**Hand-over note: steel service centre, crane bay 2**

They need a motorized coil tong for an overhead crane. It lifts steel coils by the bore, with the bore horizontal, and turns them under power below the hook. The crane driver works it by radio from the floor, alone.

- **Coils:** up to 25 t, 750 to 1,600 mm wide, bores of 508 to 762 mm, up to 2,200 mm outside. They stand in rows with 450 mm free at each end face, often beside taller coils. Edges and bores must not be marked.
- **Strength:** twice the rated load without lasting deformation.
- **Hook:** single hook to DIN 15401, No. 12 (mouth 100 mm, 118 mm deep at the saddle) or No. 16 (112 and 132 mm).
- **Size:** at most 3.7 m high and 1.3 m deep across the coil's axis. The crane leaves 3 t for the tong itself.
- **Pace:** a quarter turn either way within 15 s; widest to narrowest within 30 s.
- **Supply:** 400 V three-phase from a 32 A outlet on the crane, with 3.4 kW reserved for us.
- **Safety:** it must not open with a coil hanging in it, and a power cut must change nothing. The driver has to see from the floor that the coil is gripped and that it is carried.
- **Use:** two shifts a day, indoors, in scale dust and oil. Their own fitters grease it and change worn parts with hand tools.

We would build about 20 a year. It is a middle-priced product: they compare offers, but won't trade safety for price. Our shop cuts, welds and machines plate for lifting gear. Twenty a year pays for no casting patterns or press tools, and welded frames distort more than a bearing seat can stand.

The designer's answer:

### What the coil yard asks

A 25 t coil weighs 245 kN, so each of two shoes carries 123 kN. With about 2.5 t of tong, the hook carries 270 kN. For twice the load without lasting deformation, plate in S355 should work below about 170 MPa.

The 450 mm gap is the tightest limit, because a leg goes down into it with its shoe pointing at the coil. A 2,200 mm coil on a 508 mm bore has a wall of 846 mm, which must fit between shoe and column.

### Legs that travel level

The obvious layout is a cross beam with sliding legs. To clear a 1,600 mm coil it must be about 2.4 m wide, and it keeps that width over a 750 mm coil, where only 750 + 2 × 450 = 1,650 mm is free between taller neighbours.

Arms on fixed upper pivots fold in, but the knees of 1,170 mm arms rise and fall by 415 mm between 11° and 51° from plumb. The coil's weight then works on the drive.

I choose a straight-line linkage. Each arm hangs on a crosshead that slides in the column, and a strut of half the arm's length props its middle from a fixed pivot level with the knee. The knee then moves horizontally, so apart from friction the weight puts no force on the drive. An upper link parallel to each arm keeps the leg plumb. Both arms share one crosshead, so the coil stays centred.

### Forces at full opening

At 51° the strut carries 123 / cos 51° = 195 kN, and arms and links together pull the crosshead apart with 123 × tan 51° = 152 kN. The arm bends at its middle with 123 × sin 51° × 0.585 = 56 kN m. Two 25 mm plates, 260 mm deep there and bored 80 mm, take that at 102 MPa, and the pull along the arm adds about 18 MPa, before the webs help. Solid arms would waste the 3 t, so the arms and links are welded boxes. The short struts are plain 90 mm plate, 120 mm deep.

The 80 mm pins are 42CrMo4, hardened and ground. They run in pairs of bronze bushes 40 mm long: 195 kN / (2 × 40 × 80) = 30 MPa, which suits greased bronze.

The crosshead is one S355 piece, 120 mm thick in the middle, with 25 mm left each side of the screw's 70 mm bore. I estimate 145 MPa at its worst corner, still to be tested; S355 over 100 mm thick yields at 295 MPa, so nothing is spare there.

### A leg for a 450 mm gap

From the shoe's tip to the outer pad's face is 155 + 220 + 13 = 388 mm. Each 35 mm leg plate is cut in one piece with its shoe, so the shoe doesn't hang on a weld. At the shoe's root the load, 96 mm inside the knee line, gives 11.8 kN m on two plates 130 mm high: 60 MPa. The R30 fillet raises that locally; I estimate 139 MPa.

The shoe pads are polyurethane, crowned to 250 mm radius for the smallest bore. Over the whole pad the load is 123 kN / 24,300 mm² = 5 MPa. Pads also cover the legs' outer faces and sides from above the shoe to just below the knee, and the column's floor. The shoe's tip, sides, heel and underside stay painted steel.

### A screw that only moves steel

The drive lifts about 3 kN of crosshead, arms and links, and pushes the legs against friction. A Tr 65 × 10 screw gives 22 kN for about 100 N m at a friction of 0.1. The 1.5 kW motor, through 6:1 and a 15:30 chain, has 119 N m at 120 rpm before losses, or 20 mm/s. A limiter slips at 150 N m. The thread's lead angle of 3° is below its friction angle of nearly 6°, so it locks.

A double-direction thrust bearing takes all the screw's thrust; the ball bearing at the foot has 2 mm to float. A steel backup nut runs idle under the bronze one until that wears.

### Turning 25 t below the hook

A large slewing ring would need flat, machined seats on two weldments. A king post in a spherical roller thrust bearing, 29324, has the bearing's seats in turned parts and asks only smaller ones of the weldments. Six M24 bolts pull the column up to the bearing's housing with 45 kN each.

A 1.1 kW gearmotor of 160:1 drives a 17-tooth pinion round a fixed ring of 102 teeth: 960:1, or 9°/s. Coil and legs have about 11,000 kg m², so reaching that speed in half a second takes 3.5 kN m, the drive's rating. The clutch slips at 5 kN m.

The hook pin is 110 mm thick, with a 90 mm waist that enters the smaller hook's mouth and centres it. As a central load on a 230 mm span, 270 kN gives 217 MPa at the waist, so the pin is quenched and tempered 42CrMo4.

### Knowing that the coil is held

A hinged flap on each leg feels the coil's face, and a sprung plunger in each shoe feels its weight. Both flaps pressed end the closing; either plunger pressed blocks opening, through relays that work without the controller. A broken wire reads as pressed, which keeps the opening blocked but can show a false grip or load. Two beacons, both on the right-hand side, show grip and load. Both motors have spring-applied brakes.

The column turns 150° each way under the head, less than a full turn in all, so the supply cable runs in an energy chain on the guard's lid and no slip ring is needed. Leg cables climb the struts and run down inside the arms, with slack for the stroke.

### Twenty a year from plate

Plates are laser, plasma or flame cut and welded, and the pivots are bored in line afterwards, so distortion never reaches a bearing. The screw's bridges and the crosshead's rails are machined loose, then shimmed and dowelled into the welded column. Pins, king post and bushes are turned; covers and guards are flat, folded or rolled sheet. Motors, bearings, chain, limiter, switches, radio receiver and control gear are bought.

### Assembly and service

The column is welded first. Screw, bridges, crosshead and rails are built on the bench, slid in between the frames, run through their stroke and dowelled. The slewing head is lowered on, then struts, arms, links and legs are pinned. Cabinet, grip motor, cage and covers come last.

Fifteen nipples grease pins, screw and bearings. A hatch opens the slewing mesh. The grip motor leaves under the cabinet once the lower cover and cage are off. Pads on shoes and outer faces unscrew with their backings.

### Check against the note

- **Twice 25 t:** to be tested. Twice the stresses above stay below yield, but two are local estimates.
- **Coil width:** met. The shoe tips open to 1,764 mm, and the pads close to about 696 mm.
- **Bore and outside diameter:** met. Shoe, pad and plunger stand 176 mm high, 189 mm once faced below; 136 mm stays free above a 2,200 mm coil, 133 mm once the floor pad has its backing.
- **450 mm gap:** met with 388 mm, which leaves the driver 62 mm. Over a 1,600 mm coil he must stop the opening about 20 mm a side before its end.
- **Hook:** met, with 142 mm free under the pin for the 132 mm saddle.
- **Height and depth:** met, about 3,310 and 1,150 mm.
- **Mass:** met by estimate, 2.5 t; the first one is weighed.
- **Pace:** met by calculation, a quarter turn in 10 s and the full stroke in 21 s.
- **3.4 kW:** to be measured. Both motors draw about 3.1 kW together, and brakes and controls about 0.3 kW, so nothing is spare.
- **No marks:** missed at the shoe's tip, sides, heel and underside, the rest to be tested. A 762 mm bore bears mainly on the pad's middle, and the shoe's bare steel can touch a coil if the driver comes in off line or lowers too far. All four must be faced with polyurethane too, at the sides low enough to clear a 508 mm bore; 13 mm on the tip, backing included, leaves him 49 mm in the gap instead of 62 and still opens the tips to 1,738 mm.
- **No opening under load, power cut:** met in the circuit; to be proved on each tong.
- **Signals to the driver:** missed from the left, where the column hides both beacons; he must stand on the right or turn the tong. A broken switch wire can also show a false grip or load. The left side needs its own pair of beacons, whose 12 W count in the power measurement. Each flap and plunger switch must send both its make and break signals to the controller, which keeps the beacon dark unless they disagree. The model below has none of the changes that this list and the weak spots call for, and it isn't released before all of them are in.
- **Two shifts:** wear to be tested.
- **Hand tools:** missed in part. Shoe and outer pads unscrew, and a flap's pad comes off with its plate, but the side and floor pads are bonded and the pivot bushes need a press. Those pads must go on screwed backings as well, and a screw puller for the bushes, tried on the first tong, must come with each.
- **Price:** not costed. The crosshead needs much milling from thick plate.

I accept some weak spots. At a 750 mm coil the legs close at 86 mm/s, and the drive must stop within 12.5 mm after the flap's switch lets go. The supply cable bends at only five diameters. A 36 mm slot under the grip motor leaves the chain's room partly open. Fingers can reach the running chain there, so a screwed plate must close the slot once the motor is in. Spare nuts and guides must be reamed in place.

design.py (build123d, millimetres) builds the pieces and their assembly, and ends with product, the parts list, where each made piece names the folder of its shop programs. Its other words: bodies: what moves as one, the first standing still; joins: how the copies of a body hold; joints: a tree, each at 0 in the pose drawn; after: joints that move first; holds_by: the pair that keeps a setting, or hand, or load; lifts_off: kept on by its weight, or free to be pulled out; stops: copies that meet at the end of a range; loops: pins that close a linkage; couples: gears, screws, belts and cables; springs: their two ends; cables: drawn only; order: each copy with the way it comes from, and how far; show: about six seconds of the product at work; stands: false if it is held, hung or bolted down; mounted: what a wall, door or bench holds; carries: the load of its use; yearly: how many are made in a year; spec: the ratings, loads, sizes and flows of such a product; drives: what moves each axis; tools: tool points with their payload; tolerances: datums, sizes and fits that matter, by piece. Part 1 of 4:

FILE: design.py
"""Motorized 25 t coil tong with link arms and slewing head.

The column hangs on a thrust bearing under the head and is turned by a pinion that walks round the head's ring gear.
A screw moves the crosshead in the column. Each arm hangs on the crosshead and is propped at its middle by a strut
of half its length, so the knees move on a level line; the upper links keep the legs plumb.
"""
import math

from build123d import *


SIDES = (1, -1)
PITCH = {5: 0.8, 6: 1.0, 8: 1.25, 10: 1.5, 12: 1.75, 16: 2.0, 20: 2.5, 24: 3.0}
CLEAR = {6: 6.6, 8: 9, 10: 11, 12: 13.5, 16: 17.5, 20: 22, 24: 25}  # clearance holes
THREAD_L = {6: 13, 8: 16, 10: 22, 12: 24, 20: 38, 24: 44}  # blind threads
LEAD_IN, DOWEL_ROOM, THREAD_RUN_OUT = 1, 2, 3
EDGE_BREAK, CORNER_R = 0.3, 2  # cut edges that a hand meets are dressed with a hand grinder before welding and painting

# Linkage
ARM_L, ROOT_X, KNEE_Z, CROSS_Z = 1170, 130, 1245, 2135
LINK_OFFSET = (175, 180)
RISE, DROP = 260, 155  # crosshead travel to its stops; the switches end it at gaps of 660 and 2,000 mm
POSE = math.degrees(math.acos((CROSS_Z - KNEE_Z) / ARM_L))
KNEE_X = ROOT_X + ARM_L * math.sin(math.radians(POSE))
PLATE_T, WEB_T, LEG_T, LEG_WEB_T, CORE_T = 25, 10, 35, 12, 90
BUSH_FLANGE, BUSH_WALL, BUSH_L, BUSH_TIGHT = 5, 5, 40, 0.09
SIDE_PLAY, END_FLOAT = 1.5, 0.5  # each side of a fork, for plate at its thickest to EN 10029; shim rings are picked to leave the float
PIVOT_SHIM_DS = {80: 100, 60: 75}  # DIN 988
BUSH_CLOSE = 0.1  # a bush is bored large by what pressing it in takes away
ARM_IN = CORE_T / 2 + BUSH_FLANGE + SIDE_PLAY
ARM_OUT = ARM_IN + PLATE_T
LEG_IN = ARM_OUT + BUSH_FLANGE + SIDE_PLAY
LEG_OUT = LEG_IN + LEG_T
ARM_END_R, ARM_MID_R, LINK_R, STRUT_R, WEB_INSET = 65, 130, 48, 60, 5
ARM_SLOPE = math.degrees(math.asin((ARM_MID_R - ARM_END_R) / (ARM_L / 2)))
BACK_WEB_R, BACK_WEB_RUNS = ARM_MID_R - WEB_INSET - WEB_T, (470, 430)
BELLY_WEB_FROM, BELLY_WEB_L, LINK_WEB_FROM, LINK_WEB_L = 120, 350, 130, 950
ARM_BOSS_D, LINK_BOSS_D, FOOT_BOSS_D = 121, 89, 115
STRUT_CLIPS, ARM_CLIPS, CLIP_OFFSET = (230, 430), (310, 400), 14

# Pins and keepers
PIN_D, SMALL_PIN_D, PIN_PLAY, PIN_PROUD, PIN_TAIL, PIN_CHAMFER = 80, 60, 0.1, 2, 16, 2
SEAT_D, SMALL_SEAT_D = PIN_D + 2 * BUSH_WALL, SMALL_PIN_D + 2 * BUSH_WALL
KEEPER, KEEPER_BITE, KEEPER_SCREW_OUT, KEEPER_SCREW_Y, KEEPER_SLOT, KEEPER_SLOT_R = (36, 72, 8), 10, 10, 20, 9, 0.5
NIPPLE_D, GREASE_D, GREASE_THREAD_L, GREASE_CROSS_D, GREASE_PAST = 12, 11, 10, 6, 4  # M12 x 1

# Legs, measured from the knee: x outward, y up
LEG_W, KNEE_R, HEAD_TOP, HEAD_FLAT = 220, 66, 230, 95
SHOE_H, SHOE_OUT, SHOE_TIP_H, SHOE_CHAMFER, HEEL_R, SHOE_ROOT_R = 130, 155, 45, 70, 40, 30
SHOE_Y = SHOE_H - KNEE_Z
PAD_T, PAD_TOP, PAD_BARE = 10, -79, 12  # all pads are bonded to blasted and primed steel with elastic polyurethane adhesive
BACKING_T, PAD_HOLE_D, PAD_ROW = 3, 20, 460  # the outer pad comes off with its backing, whose screws bear on steel
PAD_L, PAD_MID = PAD_TOP - SHOE_Y, (PAD_TOP + SHOE_Y) / 2
SIDE_PAD_W = LEG_W + BACKING_T + PAD_T - PAD_BARE
SIDE_PAD_X = PAD_BARE + SIDE_PAD_W / 2
PAD_SCREWS = [(x, y) for y in (-PAD_ROW, 0, PAD_ROW) for x in (-55, 55)]
OUTER_WEB_SPAN, INNER_WEB_X, INNER_WEB_TOP = (HEEL_R - KNEE_Z, 126), 30, -150
SEAT_T, SEAT_END, SHOE_BACKING_T, TOE_WEB_X, TOE_WEB_H = 30, 100, 12, -52, 73
SEAT_UNDER = SHOE_BACKING_T + SEAT_T
SERVICE_WINDOWS = [(-965, 0, 150, 124), (-235, 0, 150, 64)]  # in the outer web, under its pad
LEG_BOX, LEG_BOX_AT, BOX_SCREW_X, BOX_FOOT, LEG_CABLE_D = (76, 84, 84), (186, -205), 27, 10, 24
SLEEVE = (10.5, 20, 10)  # spacer under the legs' terminal boxes and the cabinet's panel
FEELER_T, FEELER_W, FEELER_GAP, FEELER_SHORT, FEELER_TILT = 8, 220, 2, SHOE_ROOT_R + 5, 1
FEELER_PIVOT, FEELER_LUG_R, FEELER_LUG_FOOT, FEELER_LUG_T = (26, -99), 16, 40, 12
FEELER_PIN_D, FEELER_PIN_THREAD, FEELER_PIN_TAIL, TOMMY_D = 16, (12, 20), 22, 5  # screwed into the front plate
FEELER_BACK = FEELER_PIVOT[0] + FEELER_GAP
FEELER_SWING = FEELER_TILT + math.degrees(FEELER_GAP / (FEELER_PIVOT[1] - SHOE_Y - FEELER_SHORT))
STUD_X, STUD_Y, STUD_D, STUD_HEAD, STUD_SINK_D, FEELER_BRIDGE = 40, -965, 16, (26, 6), 18.5, (108, 36, 8)
STUD_L = round(FEELER_GAP + INNER_WEB_X + LEG_WEB_T + (FEELER_PIVOT[1] - STUD_Y + STUD_HEAD[0] / 2) * math.tan(math.radians(FEELER_TILT)), 1)
SHOE_PAD, SHOE_PAD_X, SHOE_CROWN_R = (112, 2 * LEG_OUT, 38), -96, 250
SHOE_SCREWS = [(x, y) for x in (-30, 30) for y in (-55, 55)]  # from below, into the pad's steel backing
PLUNGER_D, PLUNGER_HEAD, PLUNGER_CONE, PLUNGER_RIM, PLUNGER_ROOM = 25, (50, 11), 30, 4, 52  # the cone starts below the pad, so a coil's edge rides over it
PLUNGER_PROUD, PLUNGER_TRAVEL, PLUNGER_THREAD = 8, 18, (10, 22)  # it sinks below the pad, which gives up to 6 mm under the coil and wears
PLUNGER_SLOT = (2, 2.5)  # in its tip: a screwdriver holds it while the lock nut is turned
PLUNGER_HEAD_Z = SHOE_PAD[2] + PLUNGER_PROUD - PLUNGER_HEAD[1] - PLUNGER_RIM
PLUNGER_SEAT_D, PLUNGER_FLANGE = 35, (44, 4)  # its bush
FLAG_W, FLAG_T, FLAG_NOTCH, SHOE_SWITCH_X = 30, 8, (32, PLUNGER_TRAVEL + 16), 72  # the plunger takes its flag from 2.5 to over 10 mm off the switch
FLAG_DOWN = SEAT_UNDER + PLUNGER_FLANGE[1]
SWITCH_D, SWITCH_L, SWITCH_PLUG, SWITCH_GAP = 18, 48, (15, 42), 2.5  # M18 x 1, set by their threads: on within 4 mm, off beyond 7 mm

# Column
FLOOR_Z, FLOOR_T, TOP_Z, TOP_T = 1180, 20, 2840, 30
DECK_Z = TOP_Z + TOP_T
FRAME_X, FRAME_IN, RIB_X, RIB_Y, RIB_T = 230, 100, 200, 265, 10
FRAME_OUT = FRAME_IN + PLATE_T
FLOOR_ROOM = 1  # each side, for the scatter and paint of the folded cover that slides over the floor plate
FLOOR = (2 * (RIB_X - FLOOR_ROOM), 2 * RIB_Y)
FRAME_TAPER, FRAME_NOTCH = (1380, 1480), (204, 2700, 2820)
FOOT_IN = ARM_IN + 1  # the foot bosses leave room for the welded column's scatter
ROOT_WINDOW = (135, CROSS_Z - 10, 102, 124)  # lets the root pins in
FRAME_CABLE_HOLES, FRAME_CABLE_D, FRAME_CLIPS = [(-95, 2772), (95, 2772)], 56, [(54, z) for z in (2200, 2440, 2640)]
FRAME_SPARE_HOLES, FRAME_SPARE_D, RIB_SPARE_HOLE, RIB_SPARE_D = [(s * 145, 2650) for s in SIDES], 16, (172, 1695), 24
RIB_GLAND, SMALL_GLAND_D, GLAND_D, GLAND_PITCH, SIGNAL_CABLE_D, POWER_CABLE_D = (146, 1570), 16, 25, 1.5, 9, 14
COVER_SCREWS = [(210, z) for z in (1222, 1452, 1682, 1912)]
COVER_T, COVER_R, COVER_Y, COVER_BACK, COVER_TOP, COVER_KNEE, COVER_SLOPE, COVER_FLAP, COVER_LOW = 3, 12, 420, 168, 1952, 1358, 40, 228, 1165
COVER_FLAP_R, COVER_HOLE_D, PLUG_D, PLUG_Z = 4, 10, 44, 1417
CAPACITY_PLATE, CAPACITY_Z, DATA_PLATE, DATA_Z, SIGN_T = (330, 154, 58, 204, 120), 1657, (140, 180), 1562, 1.5
HOOD_Y, HOOD_Z, HOOD_RIB_Y = 600, 2450, 565
HOOD_SCREWS = [(y, z) for y in (300, 540) for z in (2488, 2650, 2815)]
HOOD_WINDOW, HOOD_NOTCH_H = (420, 2660, 190, 280), 92  # the notch passes the beacon's screws
CANOPY = (235, 505)
BEACON_D, BEACON_SCREW, BEACON_CABLE_D, RED_BEACON, BLUE_BEACON = 112, 36, 14, (425, 2715), (-455, 2638)
COLUMN_BOX, COLUMN_BOX_X, COLUMN_BOX_Z, COLUMN_BOX_SCREW = (62, 100, 195), 170, 2755, 32
RECEIVER, RECEIVER_AT, RECEIVER_SCREW = (135, 170, 85), (-92, 1990), 52

# Grip drive
SCREW_D, SCREW_LEAD, SCREW_Z, SCREW_L, THREAD_FROM, THREAD_RELIEF = 65, 10, 1368, 977, 1760, (53, 20)  # Tr 65 x 10
THREAD_PLAY, BACKUP_PLAY = 0.4, 2.4  # the backup nut runs idle until the bronze has worn
JOURNALS = [(35, 1385), (40, 1470), (50, 1579)]  # diameter and top of each step
FOOT_TIGHT = 0.01  # the foot bearing is tight on the screw and floats in its seat
LOCK_THREAD, LOCK_NUT_H, LOCK_RELIEF = (1.5, 1497), 14, (47.6, 3)  # M50 x 1.5
LOCK_TAKE_UP = 1  # the relief runs on under the thrust bearing, so that the lock nut bears on the bearing and preloads it
SCREW_KEY = (12, 8, 56, 5, 1425)  # DIN 6885: width, height, length, depth, middle
THRUST_D, THRUST_RING_H, THRUST_WASHER_D = 110, 25, 95  # ZARN 50110
SHIM = (120, 25, 1)  # behind bridges and rails, picked to suit the welded column; their dowels are reamed in once the crosshead runs free
BRIDGE, BRIDGE_Z, BRIDGE_BORE, BRIDGE_SEAT = (176, 2 * (FRAME_IN - SHIM[2]), 50), 1500, 100, 24.5
BRIDGE_SCREW_X, BRIDGE_DOWEL_X, DOWEL_L = 45, 16, 45
BRIDGE_SEAL, BRIDGE_SEAL_SEAT = (120, 12), 16  # keeps grease off the limiter; what is spent leaves upward past the cap's seal
CAP_D, CAP_H, CAP_ROOM, CAP_SEAL, CAP_SCREWS = 170, 50, 31, (85, 10), [(x, y) for x in (-48, 48) for y in (-54, 54)]
SPIRAL_SEAT, SPIRAL_SEAT_DS, CAP_GREASE_Z = 4, (97, 83), 16  # recesses in cap and backup nut centre the spiral cover
CAP_Z = BRIDGE_Z + BRIDGE[2] - BRIDGE_SEAT + THRUST_RING_H
LOW_BRIDGE, LOW_BEARING, LOW_BRIDGE_BORE = (*BRIDGE[:2], 25), (72, 17), 64  # bearing 6207
FOOT_FLOAT = 2  # room under the foot bearing, which leaves all thrust to the thrust bearing
FOOT_SEAT = LOW_BEARING[0], LOW_BEARING[1] + FOOT_FLOAT
LOW_BRIDGE_Z = JOURNALS[0][1] - LOW_BRIDGE[2]
DRAIN_D, DRAINS = CLEAR[6], [(x, y) for x in (-60, 60) for y in (-45, 45)]  # the lower bridge is held by them on the mill
CHAIN_GUARD_T, CHAIN_GUARD_EDGE, CHAIN_GUARD_Y, CHAIN_GUARD_ZS = 2, 9, 75, (LOW_BRIDGE_Z + LOW_BRIDGE[2] / 2, BRIDGE_Z + 15)
CROSS_WING_TOP, CROSS_SADDLE, HORN_R, CROSS_BORE = 105, (150, 30), 50, 70
CROSS_HUB, CROSS_BLEND, CROSS_LEDGE = (120, 120), 5, 10  # width and thickness of the middle, which leaves walls of 25 beside the screw
CROSS_UNDER = 95  # below the root pins, where the legs pull 152 kN: 145 MPa at the worst corner with 25 t at full opening
NUT_D, NUT_H, BACKUP_H, NUT_BOLT_X, NUT_DOWEL = 144, 80, 27, 57, (10, 30)
NUT_BOLTS, NUT_DOWELS = [(x * NUT_BOLT_X, y) for x in (-1, 1) for y in (-18, 18)], [(s * NUT_BOLT_X, 0) for s in SIDES]
NUT_MOUTH_D, NUT_MOUTH_ANGLE = 68, 30  # both ends are countersunk past the thread's root, so it starts without a feather edge
NUT_MOUTH_H = (NUT_MOUTH_D - SCREW_D + SCREW_LEAD) / 2 * math.tan(math.radians(NUT_MOUTH_ANGLE))
NUT_SHIM = (24, 56, 3)  # a pair picked from 0.5 to 5.5 times the two threads, so that the backup nut stands 1 mm clear each way
NUT_Z = CROSS_Z - CROSS_UNDER - NUT_H
BACKUP_Z = NUT_Z - NUT_SHIM[2] - BACKUP_H
TUBE_D, TUBE_L, TUBE_LID = 76, 68, 10  # the dust tube over the screw's end
TUBE_FLANGE_R, TUBE_FLANGE_T, TUBE_EAR_R, TUBE_SCREW_X = 44, 6, 12, 52
GUIDE, GUIDE_ZS, GUIDE_PLAY, GUIDE_SINK_D, GUIDE_SINK = (CROSS_HUB[0], 80, 32), (-25, 275), (0.2, 0.6), 18, 11  # for a side pull of a tenth of the load
GUIDE_SCREWS, GUIDE_DOWEL_D = [(s * 43, s * 20) for s in SIDES], 16
GUIDE_DOWELS = [(x, -y) for x, y in GUIDE_SCREWS]
CROSS_TOP = GUIDE_ZS[1] + GUIDE[1] / 2
RAIL, RAIL_STOP, RAIL_STOP_SCREW, RAIL_STOP_OFFSET = (50, 25), (50, 36, 20), 13, 6.5
RAIL_Z = CROSS_Z - DROP + GUIDE_ZS[0] - GUIDE[1] / 2
RAIL_L = RISE + DROP + GUIDE_ZS[1] - GUIDE_ZS[0] + GUIDE[1]
RAIL_SCREWS, RAIL_DOWELS = [RAIL_L / 2 + z for z in (-280, -100, 100, 280)], [RAIL_L / 2 + z for z in (-350, 0, 350)]
STROKE_X, STROKE_LEAD = 52, 4  # the switches stand 27 mm from rail and stop, and see a guide 4 mm before it lands
STROKE_SWITCHES = [(STROKE_X, RAIL_Z + STROKE_LEAD), (STROKE_X, RAIL_Z + RAIL_L - STROKE_LEAD)]
CHAIN_P, CHAIN_LINKS, CHAIN_TEETH, CHAIN_Z, ROLLER_D, SPROCKET_T = 15.875, 58, (15, 30), 1435, 10.16, 9  # ISO 10B-1
CHAIN_SLOT = (12, CHAIN_Z, 170, 36)
CHAIN_FREE = CHAIN_LINKS - sum(CHAIN_TEETH) / 2
CHAIN_CENTRES = CHAIN_P / 4 * (CHAIN_FREE + math.sqrt(CHAIN_FREE ** 2 - 2 * ((CHAIN_TEETH[1] - CHAIN_TEETH[0]) / math.pi) ** 2))
MOTOR_ANGLE = -82  # one run of the chain lies parallel to its guard
MOTOR_XY = (CHAIN_CENTRES * math.cos(math.radians(MOTOR_ANGLE)), CHAIN_CENTRES * math.sin(math.radians(MOTOR_ANGLE)))
SHELF_Z, SHELF_Y, MOTOR_SPIGOT, MOTOR_PCD, MOTOR_ADJUST = 1490, 409, 130, 165, 8  # IEC flange 200; the shelf reaches to 8 mm from the cover and so shuts in the chain
SHELF_MOUTH = 36  # the motor's shaft slides out through it

# Slewing head
HEAD_D, HEAD_Z, HEAD_T = 540, 2975, 50
HEAD_TOP_Z = HEAD_Z + HEAD_T
LUG_T, LUG_GAP, LUG_R, LUG_BASE, HOOK_D, HOOK_UP, HOOK_PLAY = 50, 180, 90, 150, 110, 197, 0.4
HOOK_WAIST, HOOK_WAIST_R = 90, 120  # centres a hook No. 12 to DIN 15401 (mouth 100, saddle 118 deep) or No. 16 (112, 132), with 142 free below
LUG_OUT = LUG_GAP / 2 + LUG_T
POST_D, POST_SEAT_D, POST_FLANGE, POST_END_Z, POST_THREAD, POST_RELIEF, POST_TIGHT = 120, 124, (148, 28), 2806, (110, 3), (105.5, 6), 0.09
POST_SUNK, POST_FILLET = 18, 5
POST_POCKET_D, POST_CHAMFER = POST_FLANGE[0] + 2, POST_FILLET + 1
SLEW_BEARING, SLEW_BEARING_Z = (210, 54), DECK_Z + 6  # 29324
KING_NUT, SLEW_PLAY, SLEW_BUSH_WALL = (170, 60), 0.15 + BUSH_CLOSE, 7.5
KING_NUT_Z = SLEW_BEARING_Z - KING_NUT[1]
LOCK_SLOT, LOCK_BAR, LOCK_SCREW_R, LOCK_HOLE_D = (36, 11), (162, 35.7, 10), 68, 20  # a bar in the post's slot locks the nut at any sixth of a turn
HOUSING_D, HOUSING_H, HOUSING_BOLT_R = 296, 100, 127
HOUSING_BOLT_ANGLES = (-28, 0, 28, 152, 180, 208)
TOP_BUSH_FLANGE, FACE_SEAL = (165, 4), (200, 220, 7)  # the felt is squeezed to 5
LOW_BUSH_FLANGE = (SLEW_BEARING[0] - 0.1, 4)  # pilots the housing
MODULE, RING_TEETH, PINION_TEETH, BACKLASH, RING_T, RING_BORE, RING_BOLT_R = 6, 102, 17, 0.4, 50, 430, 243
RING_BOLT_ANGLES, RING_DOWEL_ANGLES, DOWEL_D = [22.5 + 45 * k for k in range(8)], (0, 180), 12
PINION_Y, PINION_Z, PINION_T, PINION_BORE, PINION_KEY = MODULE * (RING_TEETH + PINION_TEETH) / 2, 2922, 56, 50, (14, 28.8)
PINION_WASHER = (66, 8)
SLEW_SPIGOT, SLEW_SEAT, SLEW_PCD = 130, 130.2, 165  # IEC flange 200
SLEW_RANGE, SLEW_STOP, PEG_D, PEG_L, PEG_R = 150, 90, 50, 90, 182  # the dog meets the peg opposite it at 164 degrees
SWITCH_LEAD = 6  # the dog's edge trips a switch 8 degrees before its middle, and the column runs on by 2
SLEW_SWITCH_ANGLES = [s * (a + SWITCH_LEAD) for a in (SLEW_STOP, SLEW_RANGE) for s in SIDES]
DOG_XY, PEG_XY = (PEG_R, 0), (-PEG_R, 0)
GUARD_R, GUARD_H, GUARD_T, LID_R, LID_T, RIM_H, SPACER_R = 425, 130, 2, 400, 3, 28, 413
LID_Z, LID_HOLE_D = DECK_Z + GUARD_H, HEAD_D + 8
HATCH_AT, HATCH_WINDOW, HATCH, HATCH_SCREW = 90, (42, 90), (52, 112), (23.5, 35)  # at the pinion, in degrees and mm
CLINCH_HOLE_D = 8.7
SPACER_ANGLES = range(0, 360, 60)
SUPPLY_XY = (140, -425)
# The supply runs in an energy chain, in the trough between the head plate and the lid's rim
CARRIER, CARRIER_RS, CARRIER_ENDS, CARRIER_LOOP = (30, 20, 20), (281, 387), (-83, -108), -183  # an end's size; radii and angles of the ends; the loop's angle
CARRIER_TAB, CARRIER_SCREWS = (36, 4), [(x, 26) for x in (-8, 8)]
SUPPLY_CABLE_D = 10.5  # a TPE chain cable of 4 x 4 mm2, rated to flex at 5 diameters

# Cabinet and cage
CABINET, CABINET_Y, CABINET_Z, CABINET_T, CABINET_R, CABINET_CAP_T = (332, 630, 305), -175, 2423, 2, 3, 4
MOUNTS, MOUNT_D = [(x, y) for x in (-112, 112) for y in (-262, 262)], 50
OPENING, DOOR, DOOR_T, DOOR_GAP, GASKET_T, GASKET_W = (280, 578), (302, 604), 4, 5.2, 8, 10  # the foam is squeezed by 35%
DOOR_Z = CABINET[2] + CABINET_T + DOOR_GAP
DOOR_DEVICES = [(x, y) for y in (216, 141) for x in (-84, -21, 42)] + [(-17, 12)]
DEVICE_HOLE_D, LATCH_XY, HINGE_YS, HINGE_R = 22.5, (-101, -6), (-200, 200), 5  # 22 mm devices to IEC 60947-5-1
HINGE_X, HINGE_Z, DOOR_SWING, LATCH_LAP = DOOR[0] / 2 + HINGE_R + 7, DOOR_Z + DOOR_T, 113.8, 6
PANEL, PANEL_GAP, DIN_ROWS, DIN_L, DIN_SCREW_X = (270, 565, 5), SLEEVE[2], (205, 70, -70, -205), 260, 115  # 35 mm rail to EN 60715
PANEL_Z = CABINET_T + PANEL_GAP
GLAND_Z = 210
ROOF_GLANDS = [(-70, GLAND_Z, GLAND_D), (-20, GLAND_Z, SMALL_GLAND_D), (30, GLAND_Z, SMALL_GLAND_D), (SUPPLY_XY[0], CABINET_Y - SUPPLY_XY[1], GLAND_D)]
FLOOR_GLANDS = [*[(x, GLAND_Z, SMALL_GLAND_D) for x in (-70, -30, 10)], (50, GLAND_Z, GLAND_D)]
CAGE_X, CAGE_Y, CAGE_BAR, CAGE_T, CAGE_ZS, CAGE_POST, CAGE_POST_D, CAGE_RAIL = 222, 550, 44, 20, (2055, 2785), (188, 523), 20, (28, 15)
CAGE_FOOT, CAGE_SCREW_ZS, BEACON_PLATE_T = (38, 8), (2130, 2360, 2730), 6
CAGE_SCREW_Y = RIB_Y - CAGE_FOOT[0] / 2

UP = (Align.CENTER, Align.CENTER, Align.MIN)
DOWN = (Align.CENTER, Align.CENTER, Align.MAX)
CUT = Mode.SUBTRACT


# ---------------------------------------------------------------- sketches and features

def polar(r, angle, at=(0, 0)):
    return at[0] + r * math.cos(math.radians(angle)), at[1] + r * math.sin(math.radians(angle))


def circle_of(r, angles, at=(0, 0)):
    return [polar(r, a, at) for a in angles]


def wrap(wheels):
    """The outline that a string takes counter-clockwise round circles (x, y, r); r = 0 is a corner, r < 0 a hollow."""
    runs = []
    for a, b in zip(wheels, wheels[1:] + wheels[:1]):
        normal = math.degrees(math.atan2(b[1] - a[1], b[0] - a[0]) - math.acos((a[2] - b[2]) / math.dist(a[:2], b[:2])))
        runs.append((polar(a[2], normal, a), polar(b[2], normal, b), normal))
    with BuildSketch() as sketch:
        with BuildLine():
            for wheel, before, after in zip(wheels, runs[-1:] + runs, runs):
                if wheel[2]:
                    turn = (after[2] - before[2]) % 360 - 360 * (wheel[2] < 0)
                    ThreePointArc(before[1], polar(wheel[2], before[2] + turn / 2, wheel), after[0])
                Line(after[0], after[1])
        make_face()
    return sketch.sketch


def outline(corners, plane=Plane.XY):
    """A polygon; a third number rounds that corner."""
    with BuildSketch() as sketch:
        Polygon(*[c[:2] for c in corners], align=None)
        for x, y, r in [c for c in corners if len(c) > 2]:
            fillet(sketch.vertices().sort_by_distance((x, y, 0))[0], r)
    face = sketch.face()
    return plane * (face if face.normal_at().Z > 0 else -face)


def mirrored(half):
    return half + [(-c[0], *c[1:]) for c in reversed(half)]


def half_section(corners):
    return outline(corners, Plane.XZ)


def stepped(steps):
    """Half of a solid shaft, from its diameters and heights."""
    return half_section([(0, steps[0][1]), *[(d / 2, z) for d, z in steps], (0, steps[-1][1])])


def drill(places, d, depth=None):
    with Locations(*places):
        Hole(d / 2, depth)


def blind(places, d, depth):
    """Holes that end in the point of a 118 degree drill."""
    drill(places, d, depth)
    with Locations(*places), Locations((0, 0, -depth)):
        Cone(0, d / 2, 0.3 * d, align=DOWN, mode=CUT)


def tap(places, size):
    """Blind tapped holes: the thread, and the tap drill's run-out below it."""
    drill(places, size, THREAD_L[size])
    drill(places, size - PITCH[size], THREAD_L[size] + 2 * PITCH[size])


def window(x, y, w, h, r):
    with Locations((x, y)):
        add(extrude(Face(Wire.make_rect(w, h)).fillet_2d(r, Wire.make_rect(w, h).vertices()), amount=200, both=True, mode=Mode.PRIVATE), mode=CUT)


def rims(part, *diameters):
    return part.edges().filter_by(GeomType.CIRCLE).filter_by(lambda e: e.is_closed and any(abs(2 * e.radius - d) < 0.01 for d in diameters))


def break_edges(part):
    """Of a plate's outline and windows, on both faces."""
    faces = part.faces().filter_by(Axis.Z).sort_by(Axis.Z)
    chamfer([edge for face in (faces[0], faces[-1]) for edge in face.outer_wire().edges() + face.edges().filter_by(lambda e: not e.is_closed)], EDGE_BREAK)


def break_sheet_edges(part, t):
    """Of a folded or rolled sheet: along its cut faces, which are one thickness wide."""
    cut = part.faces().filter_by(GeomType.PLANE).filter_by(lambda face: 2 * face.area < t * sum(edge.length for edge in face.edges()))
    chamfer([edge for face in cut for edge in face.edges() if abs(edge.length - t) > 0.01], EDGE_BREAK)


def facing(at, way, x_dir=None):
    return Plane(at, x_dir=x_dir, z_dir=way).location


def keeper_holes(d, at=(0, 0), angle=0):
    centre = polar(d / 2 + KEEPER_SCREW_OUT, angle, at)
    return [polar(KEEPER_SCREW_Y, angle + 90 * s, centre) for s in SIDES]


def channel(width, depth, t, r):
    """A folded U, its back on z = 0, drawn across y."""
    w = width / 2
    return outline([(-w, depth), (-w, 0, r + t), (w, 0, r + t), (w, depth), (w - t, depth), (w - t, t, r), (t - w, t, r), (t - w, depth)], Plane.XZ)


def gear(teeth):
    """Involute teeth of 20 degrees, the first one on +x."""
    pitch_r = MODULE * teeth / 2
    base, tip, root, blend = pitch_r * math.cos(math.radians(20)), pitch_r + MODULE, pitch_r - 1.25 * MODULE, 0.6 * MODULE
    involute = lambda r: math.tan(math.acos(min(1, base / r))) - math.acos(min(1, base / r))
    half = lambda r: math.degrees((math.pi * MODULE / 2 - BACKLASH) / 2 / pitch_r + involute(pitch_r) - involute(r))
    foot = root + blend
    radii = [foot + (tip - foot) * k / 6 for k in range(7)]
    heel = half(foot) + math.degrees(0.65 * blend / root)
    with BuildLine() as tooth:
        for s in SIDES:
            Spline([polar(r, s * half(r)) for r in radii])
            ThreePointArc(polar(foot, s * half(foot)), polar(root + 0.3 * blend, s * (0.72 * half(foot) + 0.28 * heel)), polar(root, s * heel))
        Line(polar(tip, -half(tip)), polar(tip, half(tip)))
        Line(polar(root, heel), polar(root, 360 / teeth - heel))
    face = Face(Wire([edge.rotate(Axis.Z, 360 / teeth * k) for k in range(teeth) for edge in tooth.edges()]))
    return face if face.normal_at().Z > 0 else -face


def thread_turn(inner, outer, width):
    """One right-hand turn of a 30 degree trapezoidal groove between two radii, of that width on the pitch line."""
    pitch_r, opens = (SCREW_D - SCREW_LEAD / 2) / 2, math.copysign(math.tan(math.radians(15)), width)
    half = lambda r: abs(width) / 2 + (r - pitch_r) * opens
    with BuildPart() as turn:
        with BuildLine() as path:
            Helix(SCREW_LEAD, SCREW_LEAD, pitch_r)
        sweep(half_section([(inner, -half(inner)), (outer, -half(outer)), (outer, half(outer)), (inner, half(inner))]), path=path.line, is_frenet=True)
    return turn.part


# ---------------------------------------------------------------- head

CARRIER_PLACES = [Rot(0, 0, CARRIER_ENDS[0] + 90) * Pos(0, -CARRIER_RS[0], HEAD_TOP_Z + CARRIER_TAB[1]) * Rot(0, 180, 0),
                  Rot(0, 0, CARRIER_ENDS[1] + 90) * Pos(0, -CARRIER_RS[1], LID_Z + LID_T)]
HEAD_CARRIER_HOLES, LID_CARRIER_HOLES = ([tuple((end * Pos(*p)).position)[:2] for p in CARRIER_SCREWS] for end in CARRIER_PLACES)


def make_head_plate():
    with BuildPart() as part:
        Cylinder(HEAD_D / 2, HEAD_T, align=UP)
        drill([(0, 0)], POST_SEAT_D)
        drill([(0, 0, HEAD_T)], POST_POCKET_D, POST_SUNK)
        chamfer(rims(part, POST_SEAT_D).sort_by(Axis.Z)[-1], POST_CHAMFER)
        chamfer(rims(part, POST_POCKET_D).sort_by(Axis.Z)[-1], EDGE_BREAK)
        drill(circle_of(RING_BOLT_R, RING_BOLT_ANGLES), 16)
        drill(circle_of(RING_BOLT_R, RING_DOWEL_ANGLES), DOWEL_D)
        chamfer(rims(part, 16, DOWEL_D).group_by(Axis.Z)[-1], EDGE_BREAK)
        drill([DOG_XY], CLEAR[20])
        tap([(*p, HEAD_T) for p in HEAD_CARRIER_HOLES], 6)
        break_edges(part)
    return part.part


def make_hook_lug():
    with BuildPart() as part:
        extrude(wrap([(LUG_BASE, -HOOK_UP, 0), (0, 0, LUG_R), (-LUG_BASE, -HOOK_UP, 0)]), amount=LUG_T)
        drill([(0, 0)], HOOK_D)
        chamfer(rims(part, HOOK_D), LEAD_IN)
        tap([(*p, LUG_T) for p in keeper_holes(HOOK_D, angle=-90)], 10)
        break_edges(part)
    return part.part


def pivot_pin(d, half, play=PIN_PLAY, proud=PIN_PROUD):
    """A pin for a fork 2 x half wide, with the keeper's slot on +x."""
    with BuildPart() as part:
        with Locations((0, 0, -half - proud)):
            Cylinder((d - play) / 2, proud + 2 * half + PIN_TAIL, align=UP)
        chamfer(part.edges().filter_by(GeomType.CIRCLE), PIN_CHAMFER)
        with BuildSketch(Plane.XZ), Locations((d / 2 - KEEPER_BITE, half + KEEPER[2] / 2)):
            RectangleRounded(d, KEEPER_SLOT, KEEPER_SLOT_R, align=(Align.MIN, Align.CENTER))
        extrude(amount=d, both=True, mode=CUT)
    return part.part


def make_hook_pin():
    with BuildPart() as part:
        add(pivot_pin(HOOK_D, LUG_OUT, HOOK_PLAY, proud=-1))
        Torus(HOOK_WAIST / 2 + HOOK_WAIST_R, HOOK_WAIST_R, mode=CUT)
    return part.part


def make_keeper():
    with BuildPart() as part:
        with BuildSketch():
            RectangleRounded(*KEEPER[:2], 4, align=(Align.MIN, Align.CENTER))
        extrude(amount=KEEPER[2])
        drill([(KEEPER_BITE + KEEPER_SCREW_OUT, s * KEEPER_SCREW_Y) for s in SIDES], CLEAR[10])
    return part.part


def king_post_steps():
    """Diameter and height above the threaded end, up to the flange."""
    thread, shoulder = POST_THREAD[0], SLEW_BEARING_Z - POST_END_Z
    seat, top = HEAD_Z - POST_END_Z, HEAD_TOP_Z - POST_SUNK - POST_END_Z
    fat = POST_SEAT_D + POST_TIGHT
    return [(thread - 5, 0), (thread, 2.5), (thread, shoulder - POST_RELIEF[1]), (POST_RELIEF[0], shoulder - POST_RELIEF[1]), (POST_RELIEF[0], shoulder),
            (POST_D - 2, shoulder), (POST_D, shoulder + 1), (POST_D, seat), (fat - 1, seat), (fat, seat + 2), (fat, top), (POST_FLANGE[0], top),
            (POST_FLANGE[0], top + POST_FLANGE[1] - 2), (POST_FLANGE[0] - 4, top + POST_FLANGE[1])]


POST_GREASE = SLEW_BEARING_Z + SLEW_BEARING[1] - 8 - POST_END_Z


def make_king_post():
    steps = king_post_steps()
    with BuildPart() as part:
        revolve(stepped(steps), Axis.Z)
        fillet(rims(part, POST_SEAT_D + POST_TIGHT).sort_by(Axis.Z)[-1], POST_FILLET)
        Box(POST_D, *LOCK_SLOT, align=UP, mode=CUT)
        blind([facing((0, 0, 0), (0, 0, -1))], GREASE_D, POST_GREASE + GREASE_PAST)
        drill([facing((0, 0, LOCK_SLOT[1]), (0, 0, -1))], NIPPLE_D, GREASE_THREAD_L)
        drill([facing((POST_D / 2, 0, POST_GREASE), (1, 0, 0))], GREASE_CROSS_D, POST_D / 2)
    return part.part


KING_NUT_TAPS = [((*p, 0), (0, 0, -1)) for p in circle_of(LOCK_SCREW_R, range(0, 360, 60))]
LOCK_SCREWS = [(s * LOCK_SCREW_R, 0) for s in SIDES]


def make_king_nut():
    d, h = KING_NUT
    with BuildPart() as part:
        Cylinder(d / 2, h, align=UP)
        drill([(0, 0)], POST_THREAD[0])
        chamfer(part.edges().filter_by(GeomType.CIRCLE), LEAD_IN)
        tap([facing(*t) for t in KING_NUT_TAPS], 12)
    return part.part


def make_locking_bar():
    with BuildPart() as part:
        with BuildSketch():
            RectangleRounded(*LOCK_BAR[:2], 4)
        extrude(amount=LOCK_BAR[2])
        drill(LOCK_SCREWS, CLEAR[12])
        drill([(0, 0)], LOCK_HOLE_D)
    return part.part


TOP_BUSH_SEAT = POST_D + 2 * SLEW_BUSH_WALL
LOW_BUSH_SEAT = KING_NUT[0] + 2 * SLEW_BUSH_WALL
HOUSING_POCKET = SLEW_BEARING_Z + SLEW_BEARING[1] - DECK_Z


def make_slew_housing():
    with BuildPart() as part:
        Cylinder(HOUSING_D / 2, HOUSING_H, align=UP)
        drill([(0, 0)], TOP_BUSH_SEAT)
        drill([(0, 0)], SLEW_BEARING[0], HOUSING_POCKET)
        faces = part.faces().filter_by(Axis.Z).sort_by(Axis.Z)
        chamfer(faces[0].edges() + faces[-1].edges(), LEAD_IN)
        tap(circle_of(HOUSING_BOLT_R, HOUSING_BOLT_ANGLES), 24)
    return part.part


def bush_section(bore, seat, length, flange_d, flange_t):
    """The body hangs below z = 0, the flange lies above."""
    r, fat = bore / 2, (seat + BUSH_TIGHT) / 2
    flange = [(fat, 0), (flange_d / 2, 0), (flange_d / 2, flange_t)]
    return half_section([(r + LEAD_IN, flange_t), (r, flange_t - LEAD_IN), (r, LEAD_IN - length), (r + LEAD_IN, -length), (fat - 0.5, -length), (fat, 2 - length), *flange])


BUSHES = {"large": (PIN_D + BUSH_CLOSE, SEAT_D, BUSH_L, SEAT_D + 20, BUSH_FLANGE), "small": (SMALL_PIN_D + BUSH_CLOSE, SMALL_SEAT_D, BUSH_L, SMALL_SEAT_D + 16, BUSH_FLANGE),
          "top": (POST_D + SLEW_PLAY, TOP_BUSH_SEAT, 36, *TOP_BUSH_FLANGE), "low": (KING_NUT[0] + SLEW_PLAY, LOW_BUSH_SEAT, TOP_T, *LOW_BUSH_FLANGE),
          "plunger": (PLUNGER_D + BUSH_CLOSE, PLUNGER_SEAT_D, SEAT_UNDER + PLUNGER_HEAD_Z - PLUNGER_TRAVEL, *PLUNGER_FLANGE)}


def bush(kind):
    with BuildPart() as part:
        revolve(bush_section(*BUSHES[kind]), Axis.Z)
    return part.part


def make_upper_slew_bush():
    return bush("top")


def make_lower_slew_bush():
    return bush("low")


def make_ring_gear():
    with BuildPart() as part:
        extrude(gear(RING_TEETH), amount=RING_T, dir=(0, 0, 1))
        drill([(0, 0)], RING_BORE)
        drill(circle_of(RING_BOLT_R, RING_BOLT_ANGLES), CLEAR[16])
        drill(circle_of(RING_BOLT_R, RING_DOWEL_ANGLES), DOWEL_D)
    return part.part


def make_slew_pinion():
    with BuildPart() as part:
        extrude(gear(PINION_TEETH), amount=PINION_T, dir=(0, 0, 1))
        drill([(0, 0)], PINION_BORE)
        chamfer(rims(part, PINION_BORE), LEAD_IN)
        Box(PINION_KEY[1], PINION_KEY[0], PINION_T, align=(Align.MIN, Align.CENTER, Align.MIN), mode=CUT)  # DIN 6885
    return part.part


def make_pinion_washer():
    with BuildPart() as part:
        Cylinder(PINION_WASHER[0] / 2, PINION_WASHER[1], align=UP)
        drill([(0, 0)], CLEAR[16])
    return part.part


def make_stop_peg():
    with BuildPart() as part:
        Cylinder(PEG_D / 2, PEG_L, align=UP)
        chamfer(part.edges().filter_by(GeomType.CIRCLE), LEAD_IN)
        tap([(0, 0)], 20)
    return part.part


def hoop_sector(r, t, angle, height):
    """Of a hoop with that inner radius, centred on the hatch."""
    with BuildPart() as part:
        with BuildSketch(Plane.XZ.rotated((0, 0, HATCH_AT - angle / 2))), Locations((r, GUARD_H / 2)):
            Rectangle(t, height, align=(Align.MIN, Align.CENTER))
        revolve(axis=Axis.Z, revolution_arc=angle)
    return part.part


def hatch_screws(r):
    return [facing((*polar(r, a), GUARD_H / 2 + k * HATCH_SCREW[1]), (*polar(1, a), 0)) for a in (HATCH_AT - HATCH_SCREW[0], HATCH_AT + HATCH_SCREW[0]) for k in SIDES]


def make_slew_guard():
    with BuildPart() as part:
        Cylinder(GUARD_R, GUARD_H, align=UP)
        drill([(0, 0)], 2 * (GUARD_R - GUARD_T))
        add(hoop_sector(GUARD_R - 2 * GUARD_T, 3 * GUARD_T, *HATCH_WINDOW), mode=CUT)
        drill(hatch_screws(GUARD_R), CLINCH_HOLE_D, 2 * GUARD_T)
    return part.part


def make_guard_hatch():
    """Opens the mesh for greasing, and the gearmotor's bolts to a spanner."""
    with BuildPart() as part:
        add(hoop_sector(GUARD_R, GUARD_T, *HATCH))
        drill(hatch_screws(GUARD_R + GUARD_T), CLEAR[6], 2 * GUARD_T)
        break_sheet_edges(part, GUARD_T)
    return part.part


def make_guard_lid():
    with BuildPart() as part:
        Cylinder(GUARD_R, LID_T, align=UP)
        drill([(0, 0)], LID_HOLE_D)
        drill(circle_of(SPACER_R, SPACER_ANGLES), CLEAR[6])
        drill(LID_CARRIER_HOLES, CLINCH_HOLE_D)
        break_edges(part)
        chamfer(rims(part, LID_HOLE_D), EDGE_BREAK)
    return part.part


def make_lid_rim():
    with BuildPart() as part:
        add(tube_boss(2 * LID_R, 2 * (LID_R - GUARD_T), RIM_H))
        break_sheet_edges(part, GUARD_T)
    return part.part


# ---------------------------------------------------------------- column

SLEW_BOLTS = circle_of(SLEW_PCD / 2, range(0, 360, 90), (0, PINION_Y))
FOOT_PIVOTS = [(s * ROOT_X, KNEE_Z) for s in SIDES]
FOOT_KEEPER_HOLES = [p for at in FOOT_PIVOTS for p in keeper_holes(PIN_D, at, 90)]
BRIDGE_ZS = (BRIDGE_Z + BRIDGE[2] / 2, LOW_BRIDGE_Z + LOW_BRIDGE[2] / 2)
FRAME_RAIL_HOLES, FRAME_RAIL_DOWELS = ([(0, RAIL_Z + z) for z in zs] for zs in (RAIL_SCREWS, RAIL_DOWELS))
FRAME_BRIDGE_HOLES, FRAME_BRIDGE_DOWELS = ([(s * x, z) for z in BRIDGE_ZS for s in SIDES] for x in (BRIDGE_SCREW_X, BRIDGE_DOWEL_X))
FRAME_BOX_HOLES = [(COLUMN_BOX_X, COLUMN_BOX_Z + k * COLUMN_BOX_SCREW) for k in SIDES]
FRAME_MOUNT_HOLES = [(x, CABINET_Z + y) for x, y in MOUNTS]
FRAME_RECEIVER_HOLES = [(RECEIVER_AT[0] + s * RECEIVER_SCREW, RECEIVER_AT[1]) for s in SIDES]
CAGE_HOLES = [(CAGE_SCREW_Y, z) for z in CAGE_SCREW_ZS]
MOTOR_BOLTS = circle_of(MOTOR_PCD / 2, [MOTOR_ANGLE + a for a in (45, 135, 225, 315)], MOTOR_XY)


def make_top_plate():
    with BuildPart() as part:
        with BuildSketch():
            Circle(GUARD_R + 4)
            RectangleRounded(2 * CANOPY[0], CANOPY[1], 30, align=(Align.CENTER, Align.MAX))
            RectangleRounded(2 * (RIB_X + COVER_T), HOOD_Y, COVER_R + COVER_T, align=(Align.CENTER, Align.MIN))
        extrude(amount=TOP_T)
        drill([(0, 0)], LOW_BUSH_SEAT)
        drill([(0, PINION_Y)], SLEW_SEAT)
        chamfer(rims(part, LOW_BUSH_SEAT, SLEW_SEAT), LEAD_IN)
        drill(circle_of(HOUSING_BOLT_R, HOUSING_BOLT_ANGLES), CLEAR[24])
        drill(SLEW_BOLTS, CLEAR[10])
        drill([PEG_XY], CLEAR[20])
        drill(circle_of(PEG_R, SLEW_SWITCH_ANGLES), SWITCH_D)
        drill(circle_of(SPACER_R, SPACER_ANGLES), 8)
        drill([SUPPLY_XY], GLAND_D)
        break_edges(part)
    return part.part


def frame_blank():
    """What both frames share; x and y are the product's x and z."""
    x, low, high = FRAME_NOTCH
    right = [(RIB_X, FLOOR_Z, CORNER_R), (RIB_X, FRAME_TAPER[0]), (FRAME_X, FRAME_TAPER[1]), (FRAME_X, low, CORNER_R), (x, low, 10), (x, high, 10), (FRAME_X, high, CORNER_R), (FRAME_X, TOP_Z, CORNER_R)]
    with BuildPart() as part:
        extrude(outline(mirrored(right)), amount=PLATE_T)
        drill(FOOT_PIVOTS, PIN_D)
        chamfer(rims(part, PIN_D), LEAD_IN)
        drill(FRAME_RAIL_HOLES + FRAME_BRIDGE_HOLES, CLEAR[12])
        drill(FRAME_RAIL_DOWELS, GUIDE_DOWEL_D)
        drill(FRAME_BRIDGE_DOWELS, DOWEL_D)
        drill(FRAME_CABLE_HOLES, FRAME_CABLE_D)
    return part.part


def make_front_frame():
    with BuildPart() as part:
        add(frame_blank())
        window(*CHAIN_SLOT, 12)
        drill(FRAME_MOUNT_HOLES, 10)
        drill(FRAME_RECEIVER_HOLES, 8)
        break_edges(part)
    return part.part


def make_rear_frame():
    with BuildPart() as part:
        add(frame_blank())
        for s in SIDES:
            window(s * ROOT_WINDOW[0], *ROOT_WINDOW[1:], 15)
        drill(FOOT_KEEPER_HOLES, 10)
        drill(STROKE_SWITCHES, SWITCH_D)
        drill(FRAME_CLIPS, 6)
        drill(FRAME_BOX_HOLES, CLEAR[8])
        drill(FRAME_SPARE_HOLES, FRAME_SPARE_D)
        break_edges(part)
    return part.part


def tube_boss(d, bore, length):
    with BuildPart() as part:
        Cylinder(d / 2, length, align=UP)
        drill([(0, 0)], bore)
    return part.part


def make_foot_boss():
    return tube_boss(FOOT_BOSS_D, PIN_D, FRAME_IN - FOOT_IN)


def make_floor_plate():
    with BuildPart() as part:
        Box(*FLOOR, FLOOR_T, align=UP)
        break_edges(part)
    return part.part


def make_front_rib():
    with BuildPart() as part:
        extrude(outline([(FRAME_OUT, FLOOR_Z), (RIB_Y, FLOOR_Z), (RIB_Y, TOP_Z), (FRAME_OUT, TOP_Z)]), amount=RIB_T)
        drill(COVER_SCREWS + CAGE_HOLES, 8)
        drill([RIB_GLAND], SMALL_GLAND_D)
        break_edges(part)
    return part.part


def make_rear_rib():
    with BuildPart() as part:
        extrude(outline([(FRAME_OUT, FLOOR_Z), (RIB_Y, FLOOR_Z), (RIB_Y, HOOD_Z, 10), (HOOD_RIB_Y, HOOD_Z, 10), (HOOD_RIB_Y, TOP_Z), (FRAME_OUT, TOP_Z)]), amount=RIB_T)
        window(*HOOD_WINDOW, 25)
        window(HOOD_RIB_Y, RED_BEACON[1], HOOD_WINDOW[2], HOOD_NOTCH_H, 5)
        drill(HOOD_SCREWS, 8)
        drill([RIB_SPARE_HOLE], RIB_SPARE_D)
        break_edges(part)
    return part.part


def make_motor_shelf():
    w = RIB_X - RIB_T
    with BuildPart() as part:
        with BuildSketch():
            add(outline([(-w, -FRAME_OUT), (-w, -SHELF_Y, 10), (w, -SHELF_Y, 10), (w, -FRAME_OUT)]))
            for places, width in (([MOTOR_XY], MOTOR_SPIGOT + 1), (MOTOR_BOLTS, 11)):  # slotted to tension the chain
                with Locations(*places):
                    SlotCenterToCenter(MOTOR_ADJUST, width, rotation=MOTOR_ANGLE, mode=CUT)
            with Locations(MOTOR_XY):
                Rectangle(SHELF_MOUTH, SHELF_Y, align=(Align.CENTER, Align.MAX), mode=CUT)
        extrude(amount=WEB_T)
    return part.part


def guard_taps(z):
    return [((s * BRIDGE[0] / 2, k * CHAIN_GUARD_Y, z), (s, 0, 0)) for s in SIDES for k in SIDES]


BRIDGE_GUARD_TAPS, LOW_GUARD_TAPS = guard_taps(CHAIN_GUARD_ZS[1] - BRIDGE_Z), guard_taps(CHAIN_GUARD_ZS[0] - LOW_BRIDGE_Z)
CHAIN_GUARD_HOLES = [(k * CHAIN_GUARD_Y, z) for z in CHAIN_GUARD_ZS for k in SIDES]

DOWEL_IN = DOWEL_L - PLATE_T - SHIM[2] + DOWEL_ROOM


def bridge_ends(x, t):
    return [((k * x, s * BRIDGE[1] / 2, t / 2), (0, s, 0)) for s in SIDES for k in SIDES]


def make_thrust_bridge():
    with BuildPart() as part:
        Box(*BRIDGE, align=UP)
        drill([(0, 0)], BRIDGE_BORE)
        drill([(0, 0, BRIDGE[2])], THRUST_D, BRIDGE_SEAT)
        drill([facing((0, 0, 0), (0, 0, -1))], BRIDGE_SEAL[0], BRIDGE_SEAL_SEAT)
        chamfer([rims(part, THRUST_D).sort_by(Axis.Z)[-1], rims(part, BRIDGE_SEAL[0]).sort_by(Axis.Z)[0]], LEAD_IN)
        drill(CAP_SCREWS, 12)
        tap([facing(*t) for t in bridge_ends(BRIDGE_SCREW_X, BRIDGE[2])], 12)
        blind([facing(*t) for t in bridge_ends(BRIDGE_DOWEL_X, BRIDGE[2])], DOWEL_D, DOWEL_IN)
        tap([facing(*t) for t in BRIDGE_GUARD_TAPS], 6)
    return part.part


def make_thrust_cap():
    with BuildPart() as part:
        Cylinder(CAP_D / 2, CAP_H, align=UP)
        drill([(0, 0)], SCREW_D + 3)
        drill([(0, 0)], BRIDGE_BORE, CAP_ROOM)
        drill([(0, 0, CAP_H)], SPIRAL_SEAT_DS[0], SPIRAL_SEAT)
        drill([(0, 0, CAP_H)], CAP_SEAL[0], SPIRAL_SEAT + CAP_SEAL[1])
        faces = part.faces().filter_by(Axis.Z).sort_by(Axis.Z)
        chamfer(faces[0].edges() + faces[-1].edges() + rims(part, CAP_SEAL[0]).sort_by(Axis.Z)[-1:], LEAD_IN)
        drill(CAP_SCREWS, CLEAR[12])
        drill([facing((CAP_D / 2, 0, CAP_GREASE_Z), (1, 0, 0))], GREASE_D, CAP_D / 2)
        drill([facing((CAP_D / 2, 0, CAP_GREASE_Z), (1, 0, 0))], NIPPLE_D, GREASE_THREAD_L)
    return part.part


def make_lower_bridge():
    with BuildPart() as part:
        Box(*LOW_BRIDGE, align=UP)
        drill([(0, 0)], LOW_BRIDGE_BORE)
        drill(DRAINS, DRAIN_D)
        drill([(0, 0, LOW_BRIDGE[2])], *FOOT_SEAT)
        chamfer(rims(part, LOW_BEARING[0]).sort_by(Axis.Z)[-1], LEAD_IN)
        tap([facing(*t) for t in bridge_ends(BRIDGE_SCREW_X, LOW_BRIDGE[2])], 12)
        blind([facing(*t) for t in bridge_ends(BRIDGE_DOWEL_X, LOW_BRIDGE[2])], DOWEL_D, DOWEL_IN)
        tap([facing(*t) for t in LOW_GUARD_TAPS], 6)
    return part.part


def shim(size, screws, dowels=(), dowel_d=0):
    with BuildPart() as part:
        with BuildSketch():
            RectangleRounded(*size[:2], 4)
        extrude(amount=size[2])
        drill(screws, CLEAR[12])
        if dowels:
            drill(dowels, dowel_d + 1)
    return part.part


def make_bridge_shim():
    return shim(SHIM, *[[(s * x, 0) for s in SIDES] for x in (BRIDGE_SCREW_X, BRIDGE_DOWEL_X)], DOWEL_D)


def make_rail_shim():
    return shim((RAIL[0], RAIL_L, SHIM[2]), *[[(0, z - RAIL_L / 2) for z in zs] for zs in (RAIL_SCREWS, RAIL_DOWELS)], GUIDE_DOWEL_D)


def make_nut_shim():
    return shim(NUT_SHIM, [(0, y) for _, y in NUT_BOLTS[:2]])


def make_chain_guard():
    """Shuts the room between the two bridges; y is the product's height."""
    low, high = CHAIN_GUARD_ZS
    with BuildPart() as part:
        with BuildSketch(), Locations((0, (low + high) / 2)):
            RectangleRounded(2 * FRAME_IN - 4, high - low + 2 * CHAIN_GUARD_EDGE, 6)
        extrude(amount=CHAIN_GUARD_T)
        drill(CHAIN_GUARD_HOLES, CLEAR[6])
    return part.part


RAIL_END_TAPS = [((x * RAIL_STOP_SCREW, 0, RAIL_L * (s > 0)), (0, 0, s)) for s in SIDES for x in SIDES]


def make_guide_rail():
    with BuildPart() as part:
        Box(*RAIL, RAIL_L, align=UP)
        tap([facing(*t) for t in RAIL_END_TAPS], 10)
        drill([facing((0, 0, z), (0, 1, 0)) for z in RAIL_SCREWS], 12)
        drill([facing((0, 0, z), (0, 1, 0)) for z in RAIL_DOWELS], GUIDE_DOWEL_D)
    return part.part


def make_rail_stop():
    with BuildPart() as part:
        with BuildSketch(), Locations((0, -RAIL_STOP_OFFSET)):
            RectangleRounded(*RAIL_STOP[:2], 4)
        extrude(amount=RAIL_STOP[2])
        drill([(s * RAIL_STOP_SCREW, 0) for s in SIDES], CLEAR[10])
    return part.part


def pad(width, length, holes=(), middle=0):
    """Polyurethane sheet, with holes (place, size)."""
    with BuildPart() as part:
        with Locations((0, middle)):
            Box(width, length, PAD_T, align=UP)
        for place, d in holes:
            drill([place], d)
    return part.part


def make_bumper_pad():
    return pad(*FLOOR)


COVER_X = RIB_X + COVER_T
COVER_FLAT = RIB_X - COVER_R
COVER_BEND_OUT = COVER_R + COVER_T


def cover_side():
    """A side of the lower cover: depth behind the front, and height."""
    # The corner is relieved where two bends meet
    slope, start = math.tan(math.radians(COVER_SLOPE)), COVER_KNEE + 4
    return [(COVER_BEND_OUT, start), (COVER_BEND_OUT + 2, start), (COVER_BEND_OUT + 2, COVER_KNEE - (COVER_BEND_OUT + 4) / slope), ((COVER_KNEE - COVER_LOW) * slope - 2, COVER_LOW),
            (COVER_Y - COVER_BACK, COVER_LOW), (COVER_Y - COVER_BACK, COVER_TOP), (COVER_BEND_OUT, COVER_TOP)]


def cover_flap():
    """The sloping underside: across, and down from its bend."""
    return mirrored([(COVER_FLAT - 3, 0), (COVER_FLAT - 3, -4), (RIB_X - 0.5, -26), (RIB_X - 0.5, -COVER_FLAP)])


def make_lower_cover():
    """The front lies on z = 0, and y is the product's height."""
    start = cover_side()[0][1]
    hinge = Axis((0, COVER_KNEE, COVER_FLAP_R + COVER_T), (-1, 0, 0))
    with BuildPart() as part:
        extrude(outline(mirrored([(COVER_FLAT - 3, COVER_KNEE), (COVER_FLAT - 3, start), (COVER_FLAT, start), (COVER_FLAT, COVER_TOP)])), amount=COVER_T)
        edge = outline([(start, 0), (COVER_TOP, 0), (COVER_TOP, COVER_T), (start, COVER_T)], Plane.YZ.offset(COVER_FLAT))
        bend = revolve(edge, Axis((COVER_FLAT, 0, COVER_BEND_OUT), (0, -1, 0)), 90)
        side = extrude(outline([(z, depth) for depth, z in cover_side()], Plane.YZ.offset(RIB_X)), amount=COVER_T, dir=(1, 0, 0))
        mirror([bend, side], Plane.YZ)
        revolve(outline(mirrored([(COVER_FLAT - 3, 0), (COVER_FLAT - 3, COVER_T)]), Plane.XZ.offset(-COVER_KNEE)), hinge, COVER_SLOPE)
        extrude(outline(cover_flap(), Plane((0, COVER_KNEE, 0))).rotate(hinge, COVER_SLOPE), amount=COVER_T)
        drill([facing((0, z, COVER_Y - y), (1, 0, 0)) for y, z in COVER_SCREWS], COVER_HOLE_D)
        drill([(0, PLUG_Z)], PLUG_D, 2 * COVER_T)
        break_sheet_edges(part, COVER_T)
    return part.part


def make_capacity_plate():
    w, h, crown, crown_base, crown_top = CAPACITY_PLATE
    with BuildPart() as part:
        extrude(outline(mirrored([(w / 2, 0, 3), (w / 2, h, 3), (crown_base / 2, h), (crown_top / 2, h + crown, 6)])), amount=SIGN_T)
        break_edges(part)
    return part.part


def make_data_plate():
    with BuildPart() as part:
        with BuildSketch():
            RectangleRounded(*DATA_PLATE, 3)
        extrude(amount=SIGN_T)
        break_edges(part)
    return part.part


def hood_holes():
    """Side, depth from the back, height and size of each hole in the hood."""
    y, z = RED_BEACON
    beacon = [(1, HOOD_Y - y, z + k * BEACON_SCREW, CLEAR[6] if k else BEACON_CABLE_D) for k in (-1, 0, 1)]
    return [(s, HOOD_Y - y, z, COVER_HOLE_D) for s in SIDES for y, z in HOOD_SCREWS] + beacon


def make_motor_hood():
    """The back lies on z = 0, and y is the product's height."""
    with BuildPart() as part:
        extrude(Pos(0, HOOD_Z) * channel(2 * COVER_X, HOOD_Y - RIB_Y, COVER_T, COVER_R), amount=TOP_Z - HOOD_Z - 1, dir=(0, 1, 0))
        for s, depth, z, d in hood_holes():
            drill([facing((s * COVER_X, z, depth), (s, 0, 0))], d, 2 * COVER_T)
        break_sheet_edges(part, COVER_T)
    return part.part


# ---------------------------------------------------------------- screw and crosshead

def screw_steps():
    """Diameter and height above the lower end."""
    (d1, z1), (d2, z2), (d3, z3) = JOURNALS
    relief, end = THREAD_FROM - THREAD_RELIEF[1], LOCK_THREAD[1]
    steps = [(d1 - 2, SCREW_Z), (d1 + FOOT_TIGHT, SCREW_Z + 1), (d1 + FOOT_TIGHT, z1), (d2 - 2, z1), (d2 - 0.02, z1 + 1), (d2 - 0.02, z2), (d3 - 2.4, z2), (d3, z2 + 1.2),
             (d3, end - LOCK_RELIEF[1]), (LOCK_RELIEF[0], end - LOCK_RELIEF[1]), (LOCK_RELIEF[0], end + LOCK_TAKE_UP), (d3, end + LOCK_TAKE_UP),
             (d3, z3), (SCREW_D - 2, z3), (SCREW_D, z3 + 2),
             (SCREW_D, relief), (THREAD_RELIEF[0], relief), (THREAD_RELIEF[0], THREAD_FROM), (SCREW_D, THREAD_FROM), (SCREW_D, SCREW_Z + SCREW_L - 6), (SCREW_D - 12, SCREW_Z + SCREW_L)]
    return [(d, z - SCREW_Z) for d, z in steps]
